We keep hearing from solar installers who put three panels in parallel and end up with a tangle of splices behind the frame. I want a 1-to-3 branch connector: three panel leads in, one lead out to the charge controller, one pole per unit. It has to carry 10 A from each panel, 30 A out, at 1000 V DC, with at most 0.5 milliohm per port. IEC 62852 applies; our lab wants 14 mm creepage and 8 mm clearance when mated. It lives outdoors at -40 to 85 °C, IP67 when mated. A snagged lead can pull 80 N on any port, parting must need a tool, and live metal must stay out of a finger's reach on an open port.

It must fit the usual 4 mm locking PV connectors. Panel leads end in the female one: 8.0 mm barrel, 22.5 long from its shoulder, the first 4.5 a 9.2 step with an O-ring, socket 3 mm behind the tip, two latch arms, body 18.8 across. The outgoing lead ends in the male one: 12 mm sleeve, mouth 9.7 x 5 deep, bore 8.1 to 23 deep, 4 mm pin starting 11.5 deep. Its two latch slots are 7 wide, 5.6 to 7.0 from the axis, under bridges 6 long; the panel leads' arms suit the same slots. Keep the whole thing within 120 x 65 x 20 mm and 75 g, since it often just hangs in its leads. People will also want to fix it to the frame with M4 screws or 3.6 mm cable ties.

Plan on 200,000 a year at no more than $2.50 each to make. We're a moulding and press shop for electrical fittings. The toolroom won't look after a mould with more than two moving cores, and we have nobody for hand soldering.

---

**What the connector has to survive**

All four ports are one electrical node. Each panel port carries 10 A and the outgoing port 30 A. An 80 N pull runs from the latch through that port's housing into the body. Water can enter at the four mating faces or along any joint behind them. The mating faces are fixed; everything between them is mine.

**Design decisions**

1. **A rigid fork with three ports in a row.** A short cable harness inside a shell loses on length. At 120 mm overall, the fixed nose, the port housings and their buried tails leave 27.5 mm between contacts. Two crimp barrels of about 10 mm leave 7.5 mm for a lead to jog sideways to the next port. A triangle of ports needs about 18.8 + 16.3 = 35 mm of thickness, against 20 allowed. In a row at 20.5 mm pitch, the 18.8 mm mating bodies clear each other by 1.7 mm and the width is 2 x (20.5 + 9) = 59 mm.

2. **Barrels and a thin web, not a block.** A full-height body of 59 x 31.5 x 18 mm is 33 cm³, or about 29 cm³ after what it encloses. That is 35 g of plastic on top of some 35 g of copper, and the housings then take it past 75 g. I use 12.8 mm barrels joined by a 6 mm web.

3. **Four port housings, with the body moulded round them.** A one-piece moulding needs a moving core in each of its four ports. A separate housing needs two mould halves parting sideways and one core from each end, which is the toolroom's limit. One receptacle design serves all three panel ports. Each housing has a 12 mm tail, 10 mm of it buried. A 12 mm locking rib behind a 10 mm groove takes the pull: 80 N / 31 mm² = 2.6 MPa. Two flats, 11 mm apart, stop it turning.

4. **Black PC V0 for housings and body.** It is flame-retardant and stays stiff at 85 °C. Nylon takes up water and swells, and the latch has only 0.1 mm to spare. Using one resin throughout lets the body fuse to the tails.

5. **A stamped busbar with headed contacts welded to it.** The busbar is 1.5 mm copper with a 6 mm spine, so 9 mm². Each side carries 10 A, or 1.1 A/mm²; even 30 A would be 3.3 A/mm². Each contact has a 6.8 mm head, slotted to straddle the bar, and a notch in the bar centres it. Laser welding avoids hand soldering, and deoxidised copper welds without pores. Turning a pin from 6.8 mm rod would cut away nearly half the copper (0.77 of 1.43 cm³ remains), so the price aim points to cold heading.

6. **A separate spring band in the outgoing socket.** Fingers slotted into the copper socket itself would relax when warm. A beryllium copper band, 0.2 mm thick, has ten fingers bowed inward. A 4 mm pin bends each by about 0.18 mm. As a strip on a 7 mm span that gives 48 x 130,000 x 0.0006 x 0.18 / 7³ = 2 N per finger.

7. **Live metal set back, but still overlapping.** The pins start 11.5 mm behind the mouths. The mating sockets reach 19.5 mm deep, so they overlap by 8 mm. The outgoing socket lies 3 mm behind its nose's tip, behind a 4.2 mm opening. Setting either deeper would cost overlap.

8. **A latch that shares a 1.4 mm slot.** The hook is 0.65 mm high on a 0.65 mm neck, which leaves 0.1 mm as it passes the bridge. A uniform 1.15 mm arm would have only 0.25 mm to bend in, and the hook needs 0.65. Tapering it from 1.15 to 0.65 mm makes the room, and I estimate 2.2% strain. The hook is undercut 15° and the receptacle's bridges lean 20°, so a pull draws them together. Open notches behind the bridges let a forked tool press the hooks in.

9. **Two kinds of seal.** On the plug, a 7.5 x 1.3 mm O-ring sits in a 7.7 mm groove. The 9.7 mm mouth leaves 1.0 mm for a cord of about 1.28 mm, a 22% squeeze. In the receptacles, a 10.8 mm funnel leads in the mate's ring, and four parallel lands keep the drafted bore at 8.1 mm so the nose stays central. At the rear, each tail carries three ribs 0.6 mm high, whose thin crests melt into the body.

10. **Fixing holes in the web.** Two 5 mm holes, 20.5 mm apart, pass an M4 screw or a 3.6 mm tie. The collars stand 6 mm below the web and the 18.8 mm mating bodies 6.4 mm, so screws need 7 mm spacers. The busbar runs behind the holes with about 2 mm of plastic between.

**How each piece is made at 200,000 a year**

- Receptacle and plug housings: injection moulded. Notches and pockets open along the sideways pull; the long bores are drafted and stepped.
- Body: injection moulded round the loaded conductor and housings, parted at mid-height. The steel shuts on the housings' round 12 mm necks, which leaves an open 2 mm groove behind each flange.
- Busbar: blanked from strip and tumbled.
- Pins: cold headed, slotted and knurled.
- Socket: headed and slotted, then cross-drilled and bored. The cross hole lets the tin bath flow through the bore.
- Band: stamped, bowed and curled in a progressive die, then tinned.
- Bought: the silicone O-ring and four sealing caps.

**Order of assembly**

1. Push three pins and the socket onto the busbar in a jig, laser-weld them, and tin the weldment.
2. Push the band into the socket, fingers first, after the heat of welding.
3. Press the housings over the contacts up to the heads' shoulders, latches upright.
4. Lay the set in the mould and shoot the body round it.
5. Roll the O-ring into its groove.
6. Test continuity, insulation and latching; leak-test samples.
7. Push a sealing cap onto each port.

**Check against the brief**

- Size: met without the side stops, 104 x 59 x 18 mm against 120 x 65 x 20.
- Mass: met without them, 67 g against 75. The stops must be kept within what is left of both.
- Connector faces: met on nominal sizes without the side stops, which must still be tried with the usual mates; gauge the latch on first shots.
- Creepage and clearance, mated: met. It is over 20 mm from the pin at the bore's floor to the mouth. The shortest tail seam is about 15 mm along its steps, against 14 for creepage, and 10 mm straight, against 8 for clearance.
- 10 A and 30 A: to be tested for temperature rise. The solid copper stays below 5 A/mm², but the band's ten fingers have only 10 x 0.9 x 0.2 = 1.8 mm² together.
- 0.5 milliohm per port: to be tested.
- IP67, and -40 to 85 °C: to be tested.
- 80 N pull: to be tested, hot as well. Each neck sees 40 / (6.4 x 0.65) = 10 MPa of tension; with bending I estimate 38 MPa if the bridge bears at the hook's root. A mate's bridge with a square back would bear on the undercut hook's crest instead: 10 + 40 x 0.975 / 0.45 = 97 MPa, above PC's yield of about 60. The usual mates' bridges must be measured, and the hook's back reshaped to suit them, before the plug's mould is cut.
- Tool to part: not met, since a lead a quarter turn out makes contact without latching. With the side stops in, to be tested with bare fingers; it holds only for a lead that has latched.
- Finger safety: to be tested with a jointed finger.
- M4 screws or 3.6 mm ties: met; screws need the 7 mm spacers.
- Two moving cores, no hand soldering: met without the side stops. The receptacle's must come out of the mould with the same two cores, and the plug's separate piece with no more than two.
- 1000 V DC, and IEC 62852 as a whole: to be tested.
- $2.50: not costed yet, which must be done before release. Headed contacts, one shared receptacle tool and a blanked busbar serve it; the four caps and the plug's stop piece must come out of it too.

**Trade-offs I accept**

- Hook engagement is only 0.65 mm, because hook and neck share the slot.
- An open plug has 3 mm from metal to the nose's tip, far short of 14 mm. Open ports must be kept dry and capped, and panels covered while they are connected. Each unit therefore ships with a sealing cap on all four, of the kinds sold for the usual PV connectors, and they count towards the $2.50. They come off as the leads go on, so the size and mass above leave them out.
- IP67 holds only with all four ports mated or capped.
- Nothing quenches an arc, so ports must not be parted under load. The body says so in moulded letters 2 mm high and 0.3 mm proud, with one line on each barrel: DO NOT, DISCONNECT, UNDER LOAD. There is no fuse inside. With one panel faulted, the other two can drive 2 x 10 = 20 A back into it, so each panel needs an in-line 1000 V DC fuse within its marked limit, bought outside the $2.50. Fuse holders wider than the 20.5 mm pitch must go on leads of their own.
- A lead pushed in a quarter turn out does not latch; the installer must listen for the click. It could then be parted live by hand, so every port needs side stops that keep a turned lead's contacts from touching. The receptacles' can be moulded on at the mouth; the plug's must outreach the 8 mm overlap and would bar the mould's halves from the O-ring's groove, so they must be a separate piece, locked on after the ring. Their shape must be worked out and tried with the usual mates, and with the sealing caps, which must still seat fully.
- Plastic is thin in places: 1.0 mm under the O-ring's groove and 1.65 mm at the busbar's ends. Both need the voltage test.

The side stops and the caps aren't in the model below yet, and the stops hold up the moulds. No array should be switched on without its fuses.

design.py (build123d, millimetres) builds the pieces and their assembly, and ends with product, the parts list, where each made piece names the folder of its shop programs. Its other words: joins: how the copies of a body hold; flexible: thin and springy; order: each copy with the way it comes from, and how far; show: about six seconds of the product at work; stands: false if it is held, hung or bolted down; limbs: a latch, tab or flap that bends as part of its piece; yearly: how many are made in a year; spec: the ratings, loads, sizes and flows of such a product; tools: tool points with their payload.

FILE: design.py
"""Rigid 1-to-3 solar branch connector, 1000 V DC, 30 A. All ports lie along x."""
from math import cos, radians, sin, tan

from build123d import *


LENGTH, PITCH = 104, 20.5
PORTS = (-PITCH, 0, PITCH)
DRAFT, CORE_DRAFT = 1, 0.55

# Both housings
PORT_R, WAIST_R = 9, 6.6  # within the pattern's 18.8 body
FLANGE, GAP = 1.7, 2
RIB_W, SLEEVE_BLEND = 9.5, 1.5
POCKET_Z, POCKET_H, POCKET_CORNER = 5.6, 2.3, 0.5
POCKET_WEB, LINER_R = 1.6, 5.5  # walls behind the pockets
TAIL_L, NECK_R, TAIL_GROOVE_R, STEM_R, TAIL_FLATS = 12, 6, 5, 4.5, 11  # keyed tail; its seam with the body is over 15 long
MELT_RIBS, MELT_RIB_H = (8.3, 9.7, 11.1), 0.6  # their thin crests fuse with the body and seal that seam
SEAT_R, SEAT_L = 3, 2.5  # the contact plugs this seat against the melt

# Receptacle, from its mouth. PV male: sleeve 12, mouth 9.7 x 5, bore 8.1 to 23 deep, pin 4
SLEEVE_R, MOUTH_R, MOUTH_L, BORE_R, BORE_L, PIN_R = 6, 4.85, 5, 4.05, 23, 2
FUNNEL_R, FUNNEL_L, FUNNEL_LIP = 5.4, 1.1, 0.5  # lead-in for the mate's O-ring
RECEPTACLE_L, SLEEVE_L, WAIST = 34, 22.5, (24.5, 28.5)
BRIDGE_L, BRIDGE_LEAN, NOTCH_L, NOTCH_Z, NOTCH_FOOT = 6, 20, 5, 5.1, 0.4
RIB_EDGE, RIB_CROWN = 7.4, 8.1
RECEPTACLE_POCKETS = ((12.8, 22.3), (24.2, 30))
SLOT_W, SLOT_FLOOR, CATCH_Z = 7, 5.6, 7  # for the hooks of a PV female
SLOT_FLARE = ((0, 7.8, 7.7), (1, 7.1, 7.3))  # depth, width and roof of the hook's lead-in
LAND_W, LAND_H = 2, (0.13, 0.02)  # four parallel lands keep the drafted bore at 8.1 and centre the mate's seal
GUIDE_L, GUIDE_R = 3, 2.1

# Plug, from its shoulder. PV female: barrel 8.0 x 22.5, the first 4.5 a step of 9.2 with an O-ring
NOSE_R, NOSE_L, STEP_R, STEP_L = 4, 22.5, 4.6, 4.5
NOSE_TIP_R, ENTRY_R, ENTRY_CHAMFER = 3.93, 2.1, 0.7
NOSE_BORE_R = 2.78  # the bore tapers onto the socket, which backs the nose and the ring's groove
RING_BORE, RING_CORD, RING_X = 7.5, 1.3, 2.7
GROOVE_R, GROOVE_W, GROOVE_CORNER = 3.85, 1.8, 0.3  # the ring is squeezed 22% in a PV male mouth
PLUG_L, PLUG_WAIST, WAIST_STEP, PLUG_POCKET = 12, (-6, -2.8), 0.3, (-7.7, -1.8)
ARM_L, ARM_W, ARM_T, NECK_T, ARM_FLARE = 10.2, 6.4, 1.15, 0.65, 0.2
TIP_Z = (6.7, 7.2)  # the arm's tip is blunt so that it fills, and clears the slot's floor
HOOK_X, HOOK_L, HOOK_H = BRIDGE_L + 0.3, 1.8, 0.65  # the hook stands close behind the mating bridge
UNDERCUT = 15  # a pull draws the hook further behind its bridge

# Body, from the faces of its three collars
COLLAR_L, CONE_L = 5.5, 2.5
BARREL_R, BARREL_L, END_DRAFT, EDGE_R = 6.4, 23, 3, 0.8
WEB_X, WEB_T, WEB_BLEND = 1, 6, 2.5
HOLE_X, HOLE_D, HOLE_EDGE = 10, 5, 0.2  # for a cable tie, or an M4 screw on a spacer
CORING_X, CORING_L, CORING_W, CORING_WALL = 4.3, 3.8, 2.4, 2
WARNING = ("UNDER LOAD", "DISCONNECT", "DO NOT")  # a line on each barrel, in the order of PORTS
WARNING_X, LETTER_PITCH, LETTER_GRID, LETTER_BAR, LETTER_H = 15, 1.34, (0.4, 0.5), 0.25, 0.3
LETTERS = {  # bars on a grid 2 wide and 4 high: column and row of the lower or left end, then of the other
    " ": "", "A": "0004 2024 0222 0424", "C": "0004 0020 0424", "D": "0004 0010 0414 1021 2123 2314",
    "E": "0004 0020 0222 0424", "I": "1014", "L": "0004 0020", "N": "0004 2024 2004", "O": "0004 2024 0020 0424",
    "R": "0004 0222 0424 2224 2012", "S": "0020 2022 0222 0204 0424", "T": "1014 0424", "U": "0004 2024 0020",
}

# Conductor
BAR_W, BAR_T, BAR_CORNER, BAR_COVER = 6, 1.5, 0.5, 2.5
LUG_W, BED_DEPTH, BED_FLARE = 9.4, 1, 0.3  # a notch in the busbar centres each contact
HEAD_R, HEAD_L, LAP = 3.4, 5, 3
ROOT_R, PRESS = 2.9, 0.06  # the root fills the housing's tail; a rolled knurl stands proud of its seat
PIN_TIP, PIN_NOSE = 11.5, 1  # the tip is out of a jointed finger's reach and enters the mating socket by 8
LIP_L = 3  # finger-safe; a socket that lay deeper in the nose would lose its overlap with a PV male pin
SOCKET_R, SOCKET_BORE_R, SOCKET_DEPTH = 2.75, 2.1, 11
FLUSH_D, FLUSH_BACK = 1.2, 10  # lets the tin bath through the socket's bore
RECESS_R, LEAD_IN = 2.35, 0.2
BAND_T, BAND_L, BAND_RIM, BAND_SPRING = 0.2, 8, 1, 0.02  # spring-hard strip, sprung out against the recess
FINGERS, FINGER_W, FINGER_ROOT, FINGER_CREST, FINGER_BOW = 10, 0.9, 1.5, 4.5, 0.27  # a 4 mm pin bends each 0.18, with about 2 N

# Places along the product, from the receptacles' mouths
BODY_X = RECEPTACLE_L + GAP
PLUG_X = LENGTH - NOSE_L
BODY_L = PLUG_X - PLUG_L - GAP - BODY_X
BAR_X = BODY_X + BARREL_L - BAR_COVER - BAR_W / 2
PIN_X = RECEPTACLE_L + TAIL_L
PIN_L = PIN_X - PIN_TIP
SOCKET_X = PLUG_X - PLUG_L - TAIL_L
SOCKET_L = LENGTH - LIP_L - SOCKET_X
BAND_X = SOCKET_X + SOCKET_L

# The body's four collars
COLLARS = [*[Pos(0, y) for y in PORTS], Pos(BODY_L, 0) * Rot(0, 0, 180)]

# The band is a polygon with one side left open; its corners bear on the socket
BAND_TURN = 360 / (FINGERS + 1)
BAND_R = RECESS_R + BAND_SPRING
BAND_CORNER = BAND_R - FINGER_W / 2 / sin(radians(BAND_TURN / 2))
BAND_FLAT = BAND_CORNER + (BAND_R - BAND_CORNER) * cos(radians(BAND_TURN / 2))


def outline(*points, plane=Plane.XY):
    with BuildSketch(plane) as sketch:
        Polygon(*points, align=None)
    return sketch.sketch


def drafted(radius, length):
    return radius + length * tan(radians(CORE_DRAFT))


def rib_section(x, crown=PORT_R, edge=(PORT_R**2 - RIB_W**2 / 4) ** 0.5):
    """Across both ribs of a housing: flat sides, arched top and bottom."""
    w = RIB_W / 2
    with BuildSketch(Plane.YZ.offset(x)) as sketch:
        with BuildLine():
            for s in (1, -1):
                ThreePointArc((s * w, s * edge), (0, s * crown), (-s * w, s * edge))
                Line((-s * w, s * edge), (-s * w, -s * edge))
        make_face()
    return sketch.sketch


def sleeve_section():
    """The round sleeve, blended into the ribs' flat sides."""
    with BuildSketch(Plane.YZ) as sketch:
        Circle(SLEEVE_R)
        Rectangle(RIB_W, 2 * RIB_EDGE - 1)
        fillet([v for v in sketch.vertices() if 1 < abs(v.Y) < SLEEVE_R], SLEEVE_BLEND)
    return sketch.sketch


def tail():
    """From the back of a housing's flange: neck, groove, locking rib with two flats against turning, and stem with melt ribs."""
    ribs = [(x + dx, STEM_R + h) for x in MELT_RIBS for dx, h in ((-0.35, 0), (-0.1, MELT_RIB_H), (0.1, MELT_RIB_H), (0.35, 0))]
    with BuildPart() as part:
        revolve(outline((0, 0), (0, NECK_R), (3.4, NECK_R), (3.6, TAIL_GROOVE_R), (5.2, TAIL_GROOVE_R), (5.4, NECK_R),
                        (6.8, NECK_R), (7.2, STEM_R), *ribs, (TAIL_L, STEM_R), (TAIL_L, 0)), Axis.X)
        with Locations(*[(6.5, s * (TAIL_FLATS / 2 + 1)) for s in (1, -1)]):
            Box(4, 2, 2 * NECK_R, mode=Mode.SUBTRACT)
    return part.part


def flange(x, way, length=FLANGE):
    """Half section of a flange or collar whose drafted face lies at x and looks along way."""
    return [(x - way * back, r) for back, r in ((length, PORT_R), (0.4, PORT_R), (0.15, PORT_R - 0.25), (0, NECK_R), (0, 0))]


def pockets(start, end):
    """Four pockets that core the ribs out from both sides, down to the wall round the bore."""
    with BuildPart() as cut:
        with BuildSketch(Plane.XZ.offset(POCKET_WEB / 2)):
            with Locations(*[((start + end) / 2, s * POCKET_Z) for s in (1, -1)]):
                RectangleRounded(end - start, POCKET_H, POCKET_CORNER)
        extrude(amount=PORT_R, taper=-DRAFT)
        mirror(about=Plane.XZ)
        Cylinder(LINER_R, LENGTH, rotation=(0, 90, 0), mode=Mode.SUBTRACT)
    return cut.part


def latch_slots():
    """The ways for the mating hooks, narrowing from the mouth to the catching edges of both bridges."""
    with BuildPart() as cut:
        for x, width, roof in (*SLOT_FLARE, (BRIDGE_L + 0.1, SLOT_W, CATCH_Z)):
            with BuildSketch(Plane.YZ.offset(x)):
                with Locations((0, SLOT_FLOOR)):
                    Rectangle(width, roof - SLOT_FLOOR, align=(Align.CENTER, Align.MIN))
        loft(ruled=True)
        mirror(about=Plane.XY)
    return cut.part


def mouth():
    """The room for the mate's nose: a funnel that is flattened under the slots, the sealing mouth, and the bore with its lands."""
    with BuildPart() as cut:
        revolve(outline((0, 0), (0, FUNNEL_R), *[(x, drafted(MOUTH_R, RING_X - x)) for x in (FUNNEL_L, MOUTH_L)],
                        (MOUTH_L, BORE_R + 0.35), (MOUTH_L + 0.35, BORE_R), (BORE_L, BORE_R), (BORE_L, 0)), Axis.X)
        Box(LENGTH, 2 * SLEEVE_R, 2 * (SLOT_FLOOR - FUNNEL_LIP), mode=Mode.INTERSECT)
        with BuildPart():
            revolve(outline((MOUTH_L, 0), (MOUTH_L, BORE_R + LAND_H[0]), (BORE_L, BORE_R + LAND_H[1]), (BORE_L, 0)), Axis.X)
            for turn in (0, 90):
                Box(LENGTH, LAND_W, 2 * SLEEVE_R, rotation=(turn, 0, 0), mode=Mode.SUBTRACT)
    return cut.part


def make_receptacle():
    notch_end, end = BRIDGE_L + NOTCH_L, RECEPTACLE_L + TAIL_L
    guide_end, seat = BORE_L + GUIDE_L, end - SEAT_L
    with BuildPart() as receptacle:
        revolve(outline((0, 0), (0, SLEEVE_R), (SLEEVE_L, SLEEVE_R), *[(x, WAIST_R) for x in WAIST],
                        *flange(RECEPTACLE_L, 1)), Axis.X)
        add(Pos(RECEPTACLE_L, 0) * tail())
        # Latch bridges, and the ribs that rise to the flange
        extrude(rib_section(0), BRIDGE_L + 1, dir=(1, 0, 0))
        loft([rib_section(notch_end - 1, RIB_CROWN, RIB_EDGE), rib_section(RECEPTACLE_L - FLANGE)], ruled=True)
        extrude(sleeve_section(), WAIST[1], dir=(1, 0, 0))
        for span in RECEPTACLE_POCKETS:
            add(pockets(*span), mode=Mode.SUBTRACT)
        # Notches for the mating hooks; the bridges' backs lean away, so that they bear at the hooks' roots
        top = PORT_R + 1
        notch = [(BRIDGE_L - (top - CATCH_Z) * tan(radians(BRIDGE_LEAN)), top), (BRIDGE_L, CATCH_Z),
                 (BRIDGE_L, NOTCH_Z + NOTCH_FOOT), (BRIDGE_L + NOTCH_FOOT, NOTCH_Z), (notch_end, NOTCH_Z), (notch_end, top)]
        for s in (1, -1):
            extrude(outline(*[(x, s * z) for x, z in notch], plane=Plane.XZ), SLEEVE_R, both=True, taper=-DRAFT, mode=Mode.SUBTRACT)
        add(latch_slots(), mode=Mode.SUBTRACT)
        add(mouth(), mode=Mode.SUBTRACT)
        # Pin guide and seat
        revolve(outline((BORE_L, 0), (BORE_L, GUIDE_R), (guide_end - 1, GUIDE_R), (guide_end, drafted(SEAT_R, guide_end - seat)),
                        (seat, SEAT_R), (end, SEAT_R), (end, 0)), Axis.X, mode=Mode.SUBTRACT)
    return receptacle.part


def make_plug():
    end, lip = -PLUG_L - TAIL_L, NOSE_L - LIP_L + 0.3
    back, front = RING_X - GROOVE_W / 2, RING_X + GROOVE_W / 2
    with BuildPart() as plug:
        revolve(outline((0, 0), (0, SLEEVE_R), (-1.2, SLEEVE_R), *[(x, WAIST_R) for x in PLUG_WAIST[::-1]],
                        (PLUG_WAIST[0] - WAIST_STEP, WAIST_R - WAIST_STEP), *flange(-PLUG_L, -1)), Axis.X)
        add(Pos(-PLUG_L, 0) * Rot(0, 0, 180) * tail())
        extrude(rib_section(0), PLUG_L - FLANGE, dir=(-1, 0, 0))
        extrude(sleeve_section(), -PLUG_WAIST[1], dir=(-1, 0, 0))
        add(pockets(*PLUG_POCKET), mode=Mode.SUBTRACT)
        # Nose, with the ring's groove in its step
        with BuildSketch() as nose:
            Polygon((0, 0), (0, STEP_R), (back - 0.05, STEP_R), (back, GROOVE_R), (front, GROOVE_R),
                    (front + 0.05, STEP_R), (STEP_L - 0.3, STEP_R), (STEP_L, STEP_R - 0.3), (STEP_L, NOSE_R),
                    (NOSE_L, NOSE_TIP_R), (NOSE_L, 0), align=None)
            fillet(nose.vertices().group_by(Axis.Y)[1], GROOVE_CORNER)
        revolve(axis=Axis.X)
        fillet(plug.edges().sort_by(Axis.X)[-1], 0.5)
        # Two tapered latch arms, their backs level with the mating bridges: flared root, undercut hook, crest and lead-in ramp
        under, crest = CATCH_Z - ARM_T, CATCH_Z + HOOK_H
        arm = [(-0.5, under - 2 * ARM_FLARE), (0.5, under), (HOOK_X, CATCH_Z - NECK_T), *[(ARM_L, z) for z in TIP_Z],
               (HOOK_X + HOOK_L, crest), (HOOK_X - HOOK_H * tan(radians(UNDERCUT)), crest), (HOOK_X, CATCH_Z),
               (0.5, CATCH_Z), (-0.5, CATCH_Z + 2 * ARM_FLARE)]
        for s in (1, -1):
            extrude(outline(*[(x, s * z) for x, z in arm], plane=Plane.XZ), ARM_W / 2, both=True, taper=CORE_DRAFT)
        # Pin entry, whose lip shuts the band in; room for the socket, and seat
        revolve(outline((NOSE_L, 0), (NOSE_L, ENTRY_R + ENTRY_CHAMFER), (NOSE_L - ENTRY_CHAMFER, ENTRY_R), (lip, ENTRY_R),
                        (lip, NOSE_BORE_R), (end + SEAT_L, SEAT_R), (end, SEAT_R), (end, 0)),
                Axis.X, mode=Mode.SUBTRACT)
    return plug.part


def warning():
    """The warning's letters, from just inside the barrels; their level bars run on to close the corners."""
    pen = LETTER_BAR / 2
    with BuildSketch(Plane.XY.offset(BARREL_R - 1)) as sketch:
        for y, line in zip(PORTS, WARNING):
            for n, letter in enumerate(line):
                x = WARNING_X + (n - (len(line) - 1) / 2) * LETTER_PITCH
                for bar in LETTERS[letter].split():
                    (x0, y0), (x1, y1) = [(x + (int(column) - 1) * LETTER_GRID[0], y + (int(row) - 2) * LETTER_GRID[1])
                                          for column, row in (bar[:2], bar[2:])]
                    if y0 == y1:
                        Polygon((x0 - pen, y0 - pen), (x1 + pen, y0 - pen), (x1 + pen, y0 + pen), (x0 - pen, y0 + pen), align=None)
                    else:
                        Polygon((x0 - pen, y0), (x0 + pen, y0), (x1 + pen, y1), (x1 - pen, y1), align=None)
    return sketch.sketch


def body_outside():
    """The body as its mould shapes it."""
    lean = PORT_R * tan(radians(END_DRAFT))
    with BuildPart() as body:
        # Outer barrels, their closed ends drafted from the mould line
        with BuildSketch(Plane.YZ.offset(COLLAR_L)):
            with GridLocations(2 * PITCH, 0, 2, 1):
                Circle(BARREL_R)
        extrude(amount=BARREL_L)
        extrude(outline((BARREL_L, 0), (BARREL_L - lean, -PORT_R), (BODY_L, -PORT_R), (BODY_L, PORT_R),
                        (BARREL_L - lean, PORT_R), plane=Plane.XZ), 2 * PITCH, both=True, mode=Mode.SUBTRACT)
        # Web, flush with those ends and blended into the plug's collar
        half = [(WEB_X, PITCH), (BARREL_L, PITCH), (BARREL_L, BARREL_R + 0.5), (BODY_L - 2, BARREL_R + 0.5)]
        with BuildSketch() as web:
            Polygon(*[(x, -y) for x, y in half], *half[::-1], align=None)
            fillet([v for v in web.vertices().group_by(Axis.X)[1] if abs(v.Y) < PITCH / 2], WEB_BLEND)
        extrude(amount=WEB_T / 2, both=True, taper=END_DRAFT)
        rim = body.edges().filter_by_position(Axis.X, BARREL_L - 1, BODY_L - 3)
        fillet([e for e in rim if abs(e.center().Z) > 0.1], EDGE_R)
        # Middle barrel and the four collars
        with BuildSketch(Plane.YZ.offset(COLLAR_L)):
            Circle(BARREL_R)
        extrude(amount=BODY_L - 2 * COLLAR_L)
        collar = outline((COLLAR_L + CONE_L, 0), (COLLAR_L + CONE_L, BARREL_R), *flange(0, -1, COLLAR_L))
        with Locations(*COLLARS):
            add(revolve(collar, Axis.X, mode=Mode.PRIVATE))
        # Mounting holes, drafted from the mould line, their rims broken
        rim_r, rim_z = HOLE_D / 2 + 0.1, WEB_T / 2 - HOLE_EDGE
        hole = outline((0, -rim_z - 1), (rim_r + 1, -rim_z - 1), (rim_r, -rim_z), (HOLE_D / 2, 0),
                       (rim_r, rim_z), (rim_r + 1, rim_z + 1), (0, rim_z + 1), plane=Plane.XZ)
        with Locations((HOLE_X, -PITCH / 2), (HOLE_X, PITCH / 2)):
            add(revolve(hole, Axis.Z, mode=Mode.PRIVATE), mode=Mode.SUBTRACT)
        # The web is cored from below between the collars
        with BuildSketch(Plane.XY.offset(WEB_T / 2 - CORING_WALL)):
            with Locations((CORING_X, -PITCH / 2), (CORING_X, PITCH / 2)):
                SlotOverall(CORING_L, CORING_W)
        extrude(amount=-WEB_T, taper=-DRAFT, mode=Mode.SUBTRACT)
        extrude(warning(), 1 + LETTER_H, dir=(0, 0, 1))
    return body.part


def make_body():
    with BuildPart() as body:
        add(body_outside())
        # Room taken by the tails, the contacts' heads and the busbar
        for place in COLLARS:
            add(place * Pos(-GAP, 0) * tail(), mode=Mode.SUBTRACT)
            with Locations(place * Pos(TAIL_L - GAP + HEAD_L / 2, 0)):
                Cylinder(HEAD_R, HEAD_L, rotation=(0, 90, 0), mode=Mode.SUBTRACT)
        add(Pos(BAR_X - BODY_X, 0) * make_busbar(), mode=Mode.SUBTRACT)
    return body.part


def contact_head(radius):
    """Half section of a contact from the end of its head to its shank; the shoulder is at 0."""
    plug_r = SEAT_R + PRESS / 2
    return [(-HEAD_L, 0), (-HEAD_L, HEAD_R - 0.4), (-HEAD_L + 0.4, HEAD_R), (0, HEAD_R), (0, plug_r),
            (SEAT_L, plug_r), (TAIL_L, ROOT_R), (TAIL_L + (ROOT_R - radius) / tan(radians(30)), radius)]


def fork():
    """The slot by which a contact's head straddles the busbar, with no gap for the weld to bridge."""
    return Pos(-HEAD_L, 0) * Box(2 * LAP, 3 * HEAD_R, BAR_T, mode=Mode.PRIVATE)


def make_pin():
    with BuildPart() as pin:
        revolve(outline(*contact_head(PIN_R), (PIN_L, PIN_R), (PIN_L, 0)), Axis.X)
        fillet(pin.edges().sort_by(Axis.X)[-1], PIN_NOSE)
        add(fork(), mode=Mode.SUBTRACT)
    return pin.part


def make_socket():
    step, floor = SOCKET_L - BAND_L, SOCKET_L - SOCKET_DEPTH
    with BuildPart() as socket:
        revolve(outline(*contact_head(SOCKET_R), (SOCKET_L, SOCKET_R), (SOCKET_L, 0)), Axis.X)
        add(fork(), mode=Mode.SUBTRACT)
        # Drilled bore, opened out to take the band
        revolve(outline((SOCKET_L, 0), (SOCKET_L, RECESS_R + LEAD_IN), (SOCKET_L - LEAD_IN, RECESS_R), (step, RECESS_R),
                        (step, SOCKET_BORE_R), (floor, SOCKET_BORE_R), (floor - SOCKET_BORE_R / tan(radians(70)), 0)),
                Axis.X, mode=Mode.SUBTRACT)
        with Locations((SOCKET_L - FLUSH_BACK, 0, SOCKET_R)):
            Hole(FLUSH_D / 2, SOCKET_R)
    return socket.part


def make_band():
    """A split rim at the socket's mouth, with fingers that bow inward onto the pin and rest their tips on the socket's wall."""
    back = [(0, BAND_FLAT), (-FINGER_ROOT, BAND_FLAT), (-FINGER_CREST, BAND_FLAT - FINGER_BOW), (-BAND_L, BAND_FLAT)]
    side = outline(*back, *[(x, z - BAND_T) for x, z in back[::-1]], plane=Plane.XZ)
    rim = outline((0, BAND_FLAT), (-BAND_RIM, BAND_FLAT), (-BAND_RIM, BAND_FLAT - BAND_T), (0, BAND_FLAT - BAND_T),
                  plane=Plane.XZ.offset(FINGER_W / 2))
    with BuildPart() as band:
        finger = extrude(side, FINGER_W / 2, both=True, mode=Mode.PRIVATE)
        corner = revolve(rim, Axis((0, -FINGER_W / 2, BAND_FLAT - BAND_CORNER), (1, 0, 0)), BAND_TURN, mode=Mode.PRIVATE)
        add([finger.rotate(Axis.X, k * BAND_TURN) for k in range(FINGERS)])
        add([corner.rotate(Axis.X, k * BAND_TURN) for k in range(FINGERS - 1)])
    return band.part


def busbar_corners():
    """A spine behind the mounting holes, with a notched lug for each pin and a notch for the socket: x, y and radius."""
    def bed(floor, edge, y, way):
        mouth = HEAD_R + BED_FLARE
        return [(edge, y - way * mouth, BAR_CORNER), (floor, y - way * HEAD_R, 0),
                (floor, y + way * HEAD_R, 0), (edge, y + way * mouth, BAR_CORNER)]

    pin_bed, socket_bed = PIN_X + HEAD_L - LAP - BAR_X, SOCKET_X - HEAD_L + LAP - BAR_X
    front, corners = pin_bed - BED_DEPTH, bed(socket_bed, BAR_W / 2, 0, -1)
    for y in PORTS:
        left, right = [[(BAR_W / 2 if abs(side) > PITCH else -BAR_W / 2, side, 2 * BAR_CORNER), (front, side, BAR_CORNER)]
                       for side in (y - LUG_W / 2, y + LUG_W / 2)]
        corners += [*left, *bed(pin_bed, front, y, 1), *right[::-1]]
    return corners


def make_busbar():
    corners = busbar_corners()
    with BuildPart() as busbar:
        with BuildSketch() as plan:
            Polygon(*[(x, y) for x, y, _ in corners], align=None)
            for x, y, radius in corners:
                if radius:
                    fillet(plan.vertices().sort_by_distance((x, y, 0))[0], radius)
        extrude(amount=BAR_T / 2, both=True)
    return busbar.part


def make_o_ring():
    with BuildPart() as ring:
        Torus((RING_BORE + RING_CORD) / 2, RING_CORD / 2)  # at its free size; the groove stretches it 3%
    return ring.part


if __name__ == "__main__":
    receptacle, pin = make_receptacle(), make_pin()
    assembly = Compound(children=[
        Location((BODY_X, 0, PORT_R)) * make_body(),  # Body-1
        *[Location((0, y, PORT_R)) * receptacle for y in PORTS],  # Receptacle housing
        Location((PLUG_X, 0, PORT_R)) * make_plug(),  # Plug housing-1
        Location((BAR_X, 0, PORT_R)) * make_busbar(),  # Busbar-1
        *[Location((PIN_X, y, PORT_R), (0, 0, 180)) * pin for y in PORTS],  # Pin contact
        Location((SOCKET_X, 0, PORT_R)) * make_socket(),  # Socket contact-1
        Location((BAND_X, 0, PORT_R)) * make_band(),  # Contact band-1
        Location((PLUG_X + RING_X, 0, PORT_R), (0, 90, 0)) * make_o_ring(),  # O-ring-1
    ])

RECEPTACLES = [f"Receptacle housing-{n}" for n in (1, 2, 3)]
PINS = [f"Pin contact-{n}" for n in (1, 2, 3)]
CONTACTS, HOUSINGS = [*PINS, "Socket contact-1"], [*RECEPTACLES, "Plug housing-1"]
RESIN = "PC V0"
COPPER = "copper"  # for deoxidised Cu-HCP, which welds without pores
LATCH_SWING = 7  # until the hook's neck lies on the floor of the mating slot

product = {
    "name": "Solar branch connector, 1 to 3",
    "yearly": 200000,
    "pieces": {
        "Body": {"folder": "body", "material": RESIN, "finish": "black plastic"},
        "Receptacle housing": {"folder": "receptacle", "material": RESIN, "finish": "black plastic"},
        "Plug housing": {"folder": "plug", "material": RESIN, "finish": "black plastic"},
        "Busbar": {"folder": "busbar", "material": COPPER, "finish": "tin"},
        "Pin contact": {"folder": "pin", "material": COPPER, "finish": "tin"},
        "Socket contact": {"folder": "socket", "material": COPPER, "finish": "tin"},
        "Contact band": {"folder": "band", "material": "beryllium copper", "finish": "tin", "flexible": True},
        "O-ring": {"bought": f"ORING {RING_BORE}x{RING_CORD}", "material": "silicone", "finish": "#e03a14 rubber"},
    },
    "joins": [
        *[[contact, "Busbar-1", "weld"] for contact in CONTACTS],  # laser welded round the fork, then tinned; no bead is drawn
        *[[contact, housing, "press"] for contact, housing in zip(CONTACTS, HOUSINGS)],  # knurled, up to the head's shoulder
        ["Contact band-1", "Socket contact-1", "press"],  # by its own spring, between the bore's step and the nose's lip
        *[["Body-1", copy, "overmould"] for copy in ["Busbar-1", *CONTACTS, *HOUSINGS]],
    ],
    "limbs": [  # the arms bend along their length, not about a hinge
        {"name": name, "of": "Plug housing-1", "box": [[0, -RIB_W / 2, s * CATCH_Z - 1.5], [ARM_L + 1, RIB_W / 2, s * CATCH_Z + 1.5]],
         "at": [PLUG_X, 0, PORT_R + s * (CATCH_Z - ARM_T / 2)], "axis": [0, s, 0], "range": [0, LATCH_SWING]}
        for name, s in (("upper latch", 1), ("lower latch", -1))
    ],
    "order": [
        {"put": ["Busbar-1"]},
        {"put": PINS, "from": [-1, 0, 0], "travel": 10},
        {"put": ["Socket contact-1"], "from": [1, 0, 0], "travel": 10},
        {"put": ["Contact band-1"], "from": [1, 0, 0], "travel": 15},  # fingers first, pushed flush by its rim
        {"put": RECEPTACLES, "from": [-1, 0, 0], "travel": 45},  # the jig backs the contacts' heads and holds the ribs upright
        {"put": ["Plug housing-1"], "from": [1, 0, 0], "travel": 45},
        {"put": ["Body-1"], "from": [0, 0, 1], "travel": 20},  # no way in: it is moulded round all that is there
        {"put": ["O-ring-1"], "from": [1, 0, 0], "travel": 25},
    ],
    "show": [{"move": {"upper latch": angle, "lower latch": angle}, "seconds": seconds}
             for angle, seconds in 2 * [(LATCH_SWING, 2), (0, 1)]],
    "stands": False,  # it hangs in its leads or is tied to the frame
    "spec": {
        "mates": [*[[copy, "PV male", [0, y, PORT_R], [-1, 0, 0]] for copy, y in zip(RECEPTACLES, PORTS)],
                  ["Plug housing-1", "PV female"]],
        "swap": {"pull": [-1, 0, 0], "grip": "Body-1", "release": "upper latch", "live": False, "tools": True},  # both latches together
        "volts": 1000, "amps": 30, "hz": 0, "watts_lost": 0.5, "ip": "IP67", "grams": 67,
        "ka": 1,  # for 10 ms, until an outside string fuse clears
        "size": [LENGTH, 2 * (PITCH + PORT_R), 2 * PORT_R], "use": "outdoor", "celsius": [-40, 85],
        "loads": [{"on": "Plug housing-1", "newtons": 80, "way": [1, 0, 0]},
                  *[{"on": copy, "newtons": 80, "way": [-1, 0, 0]} for copy in RECEPTACLES]],
    },
}
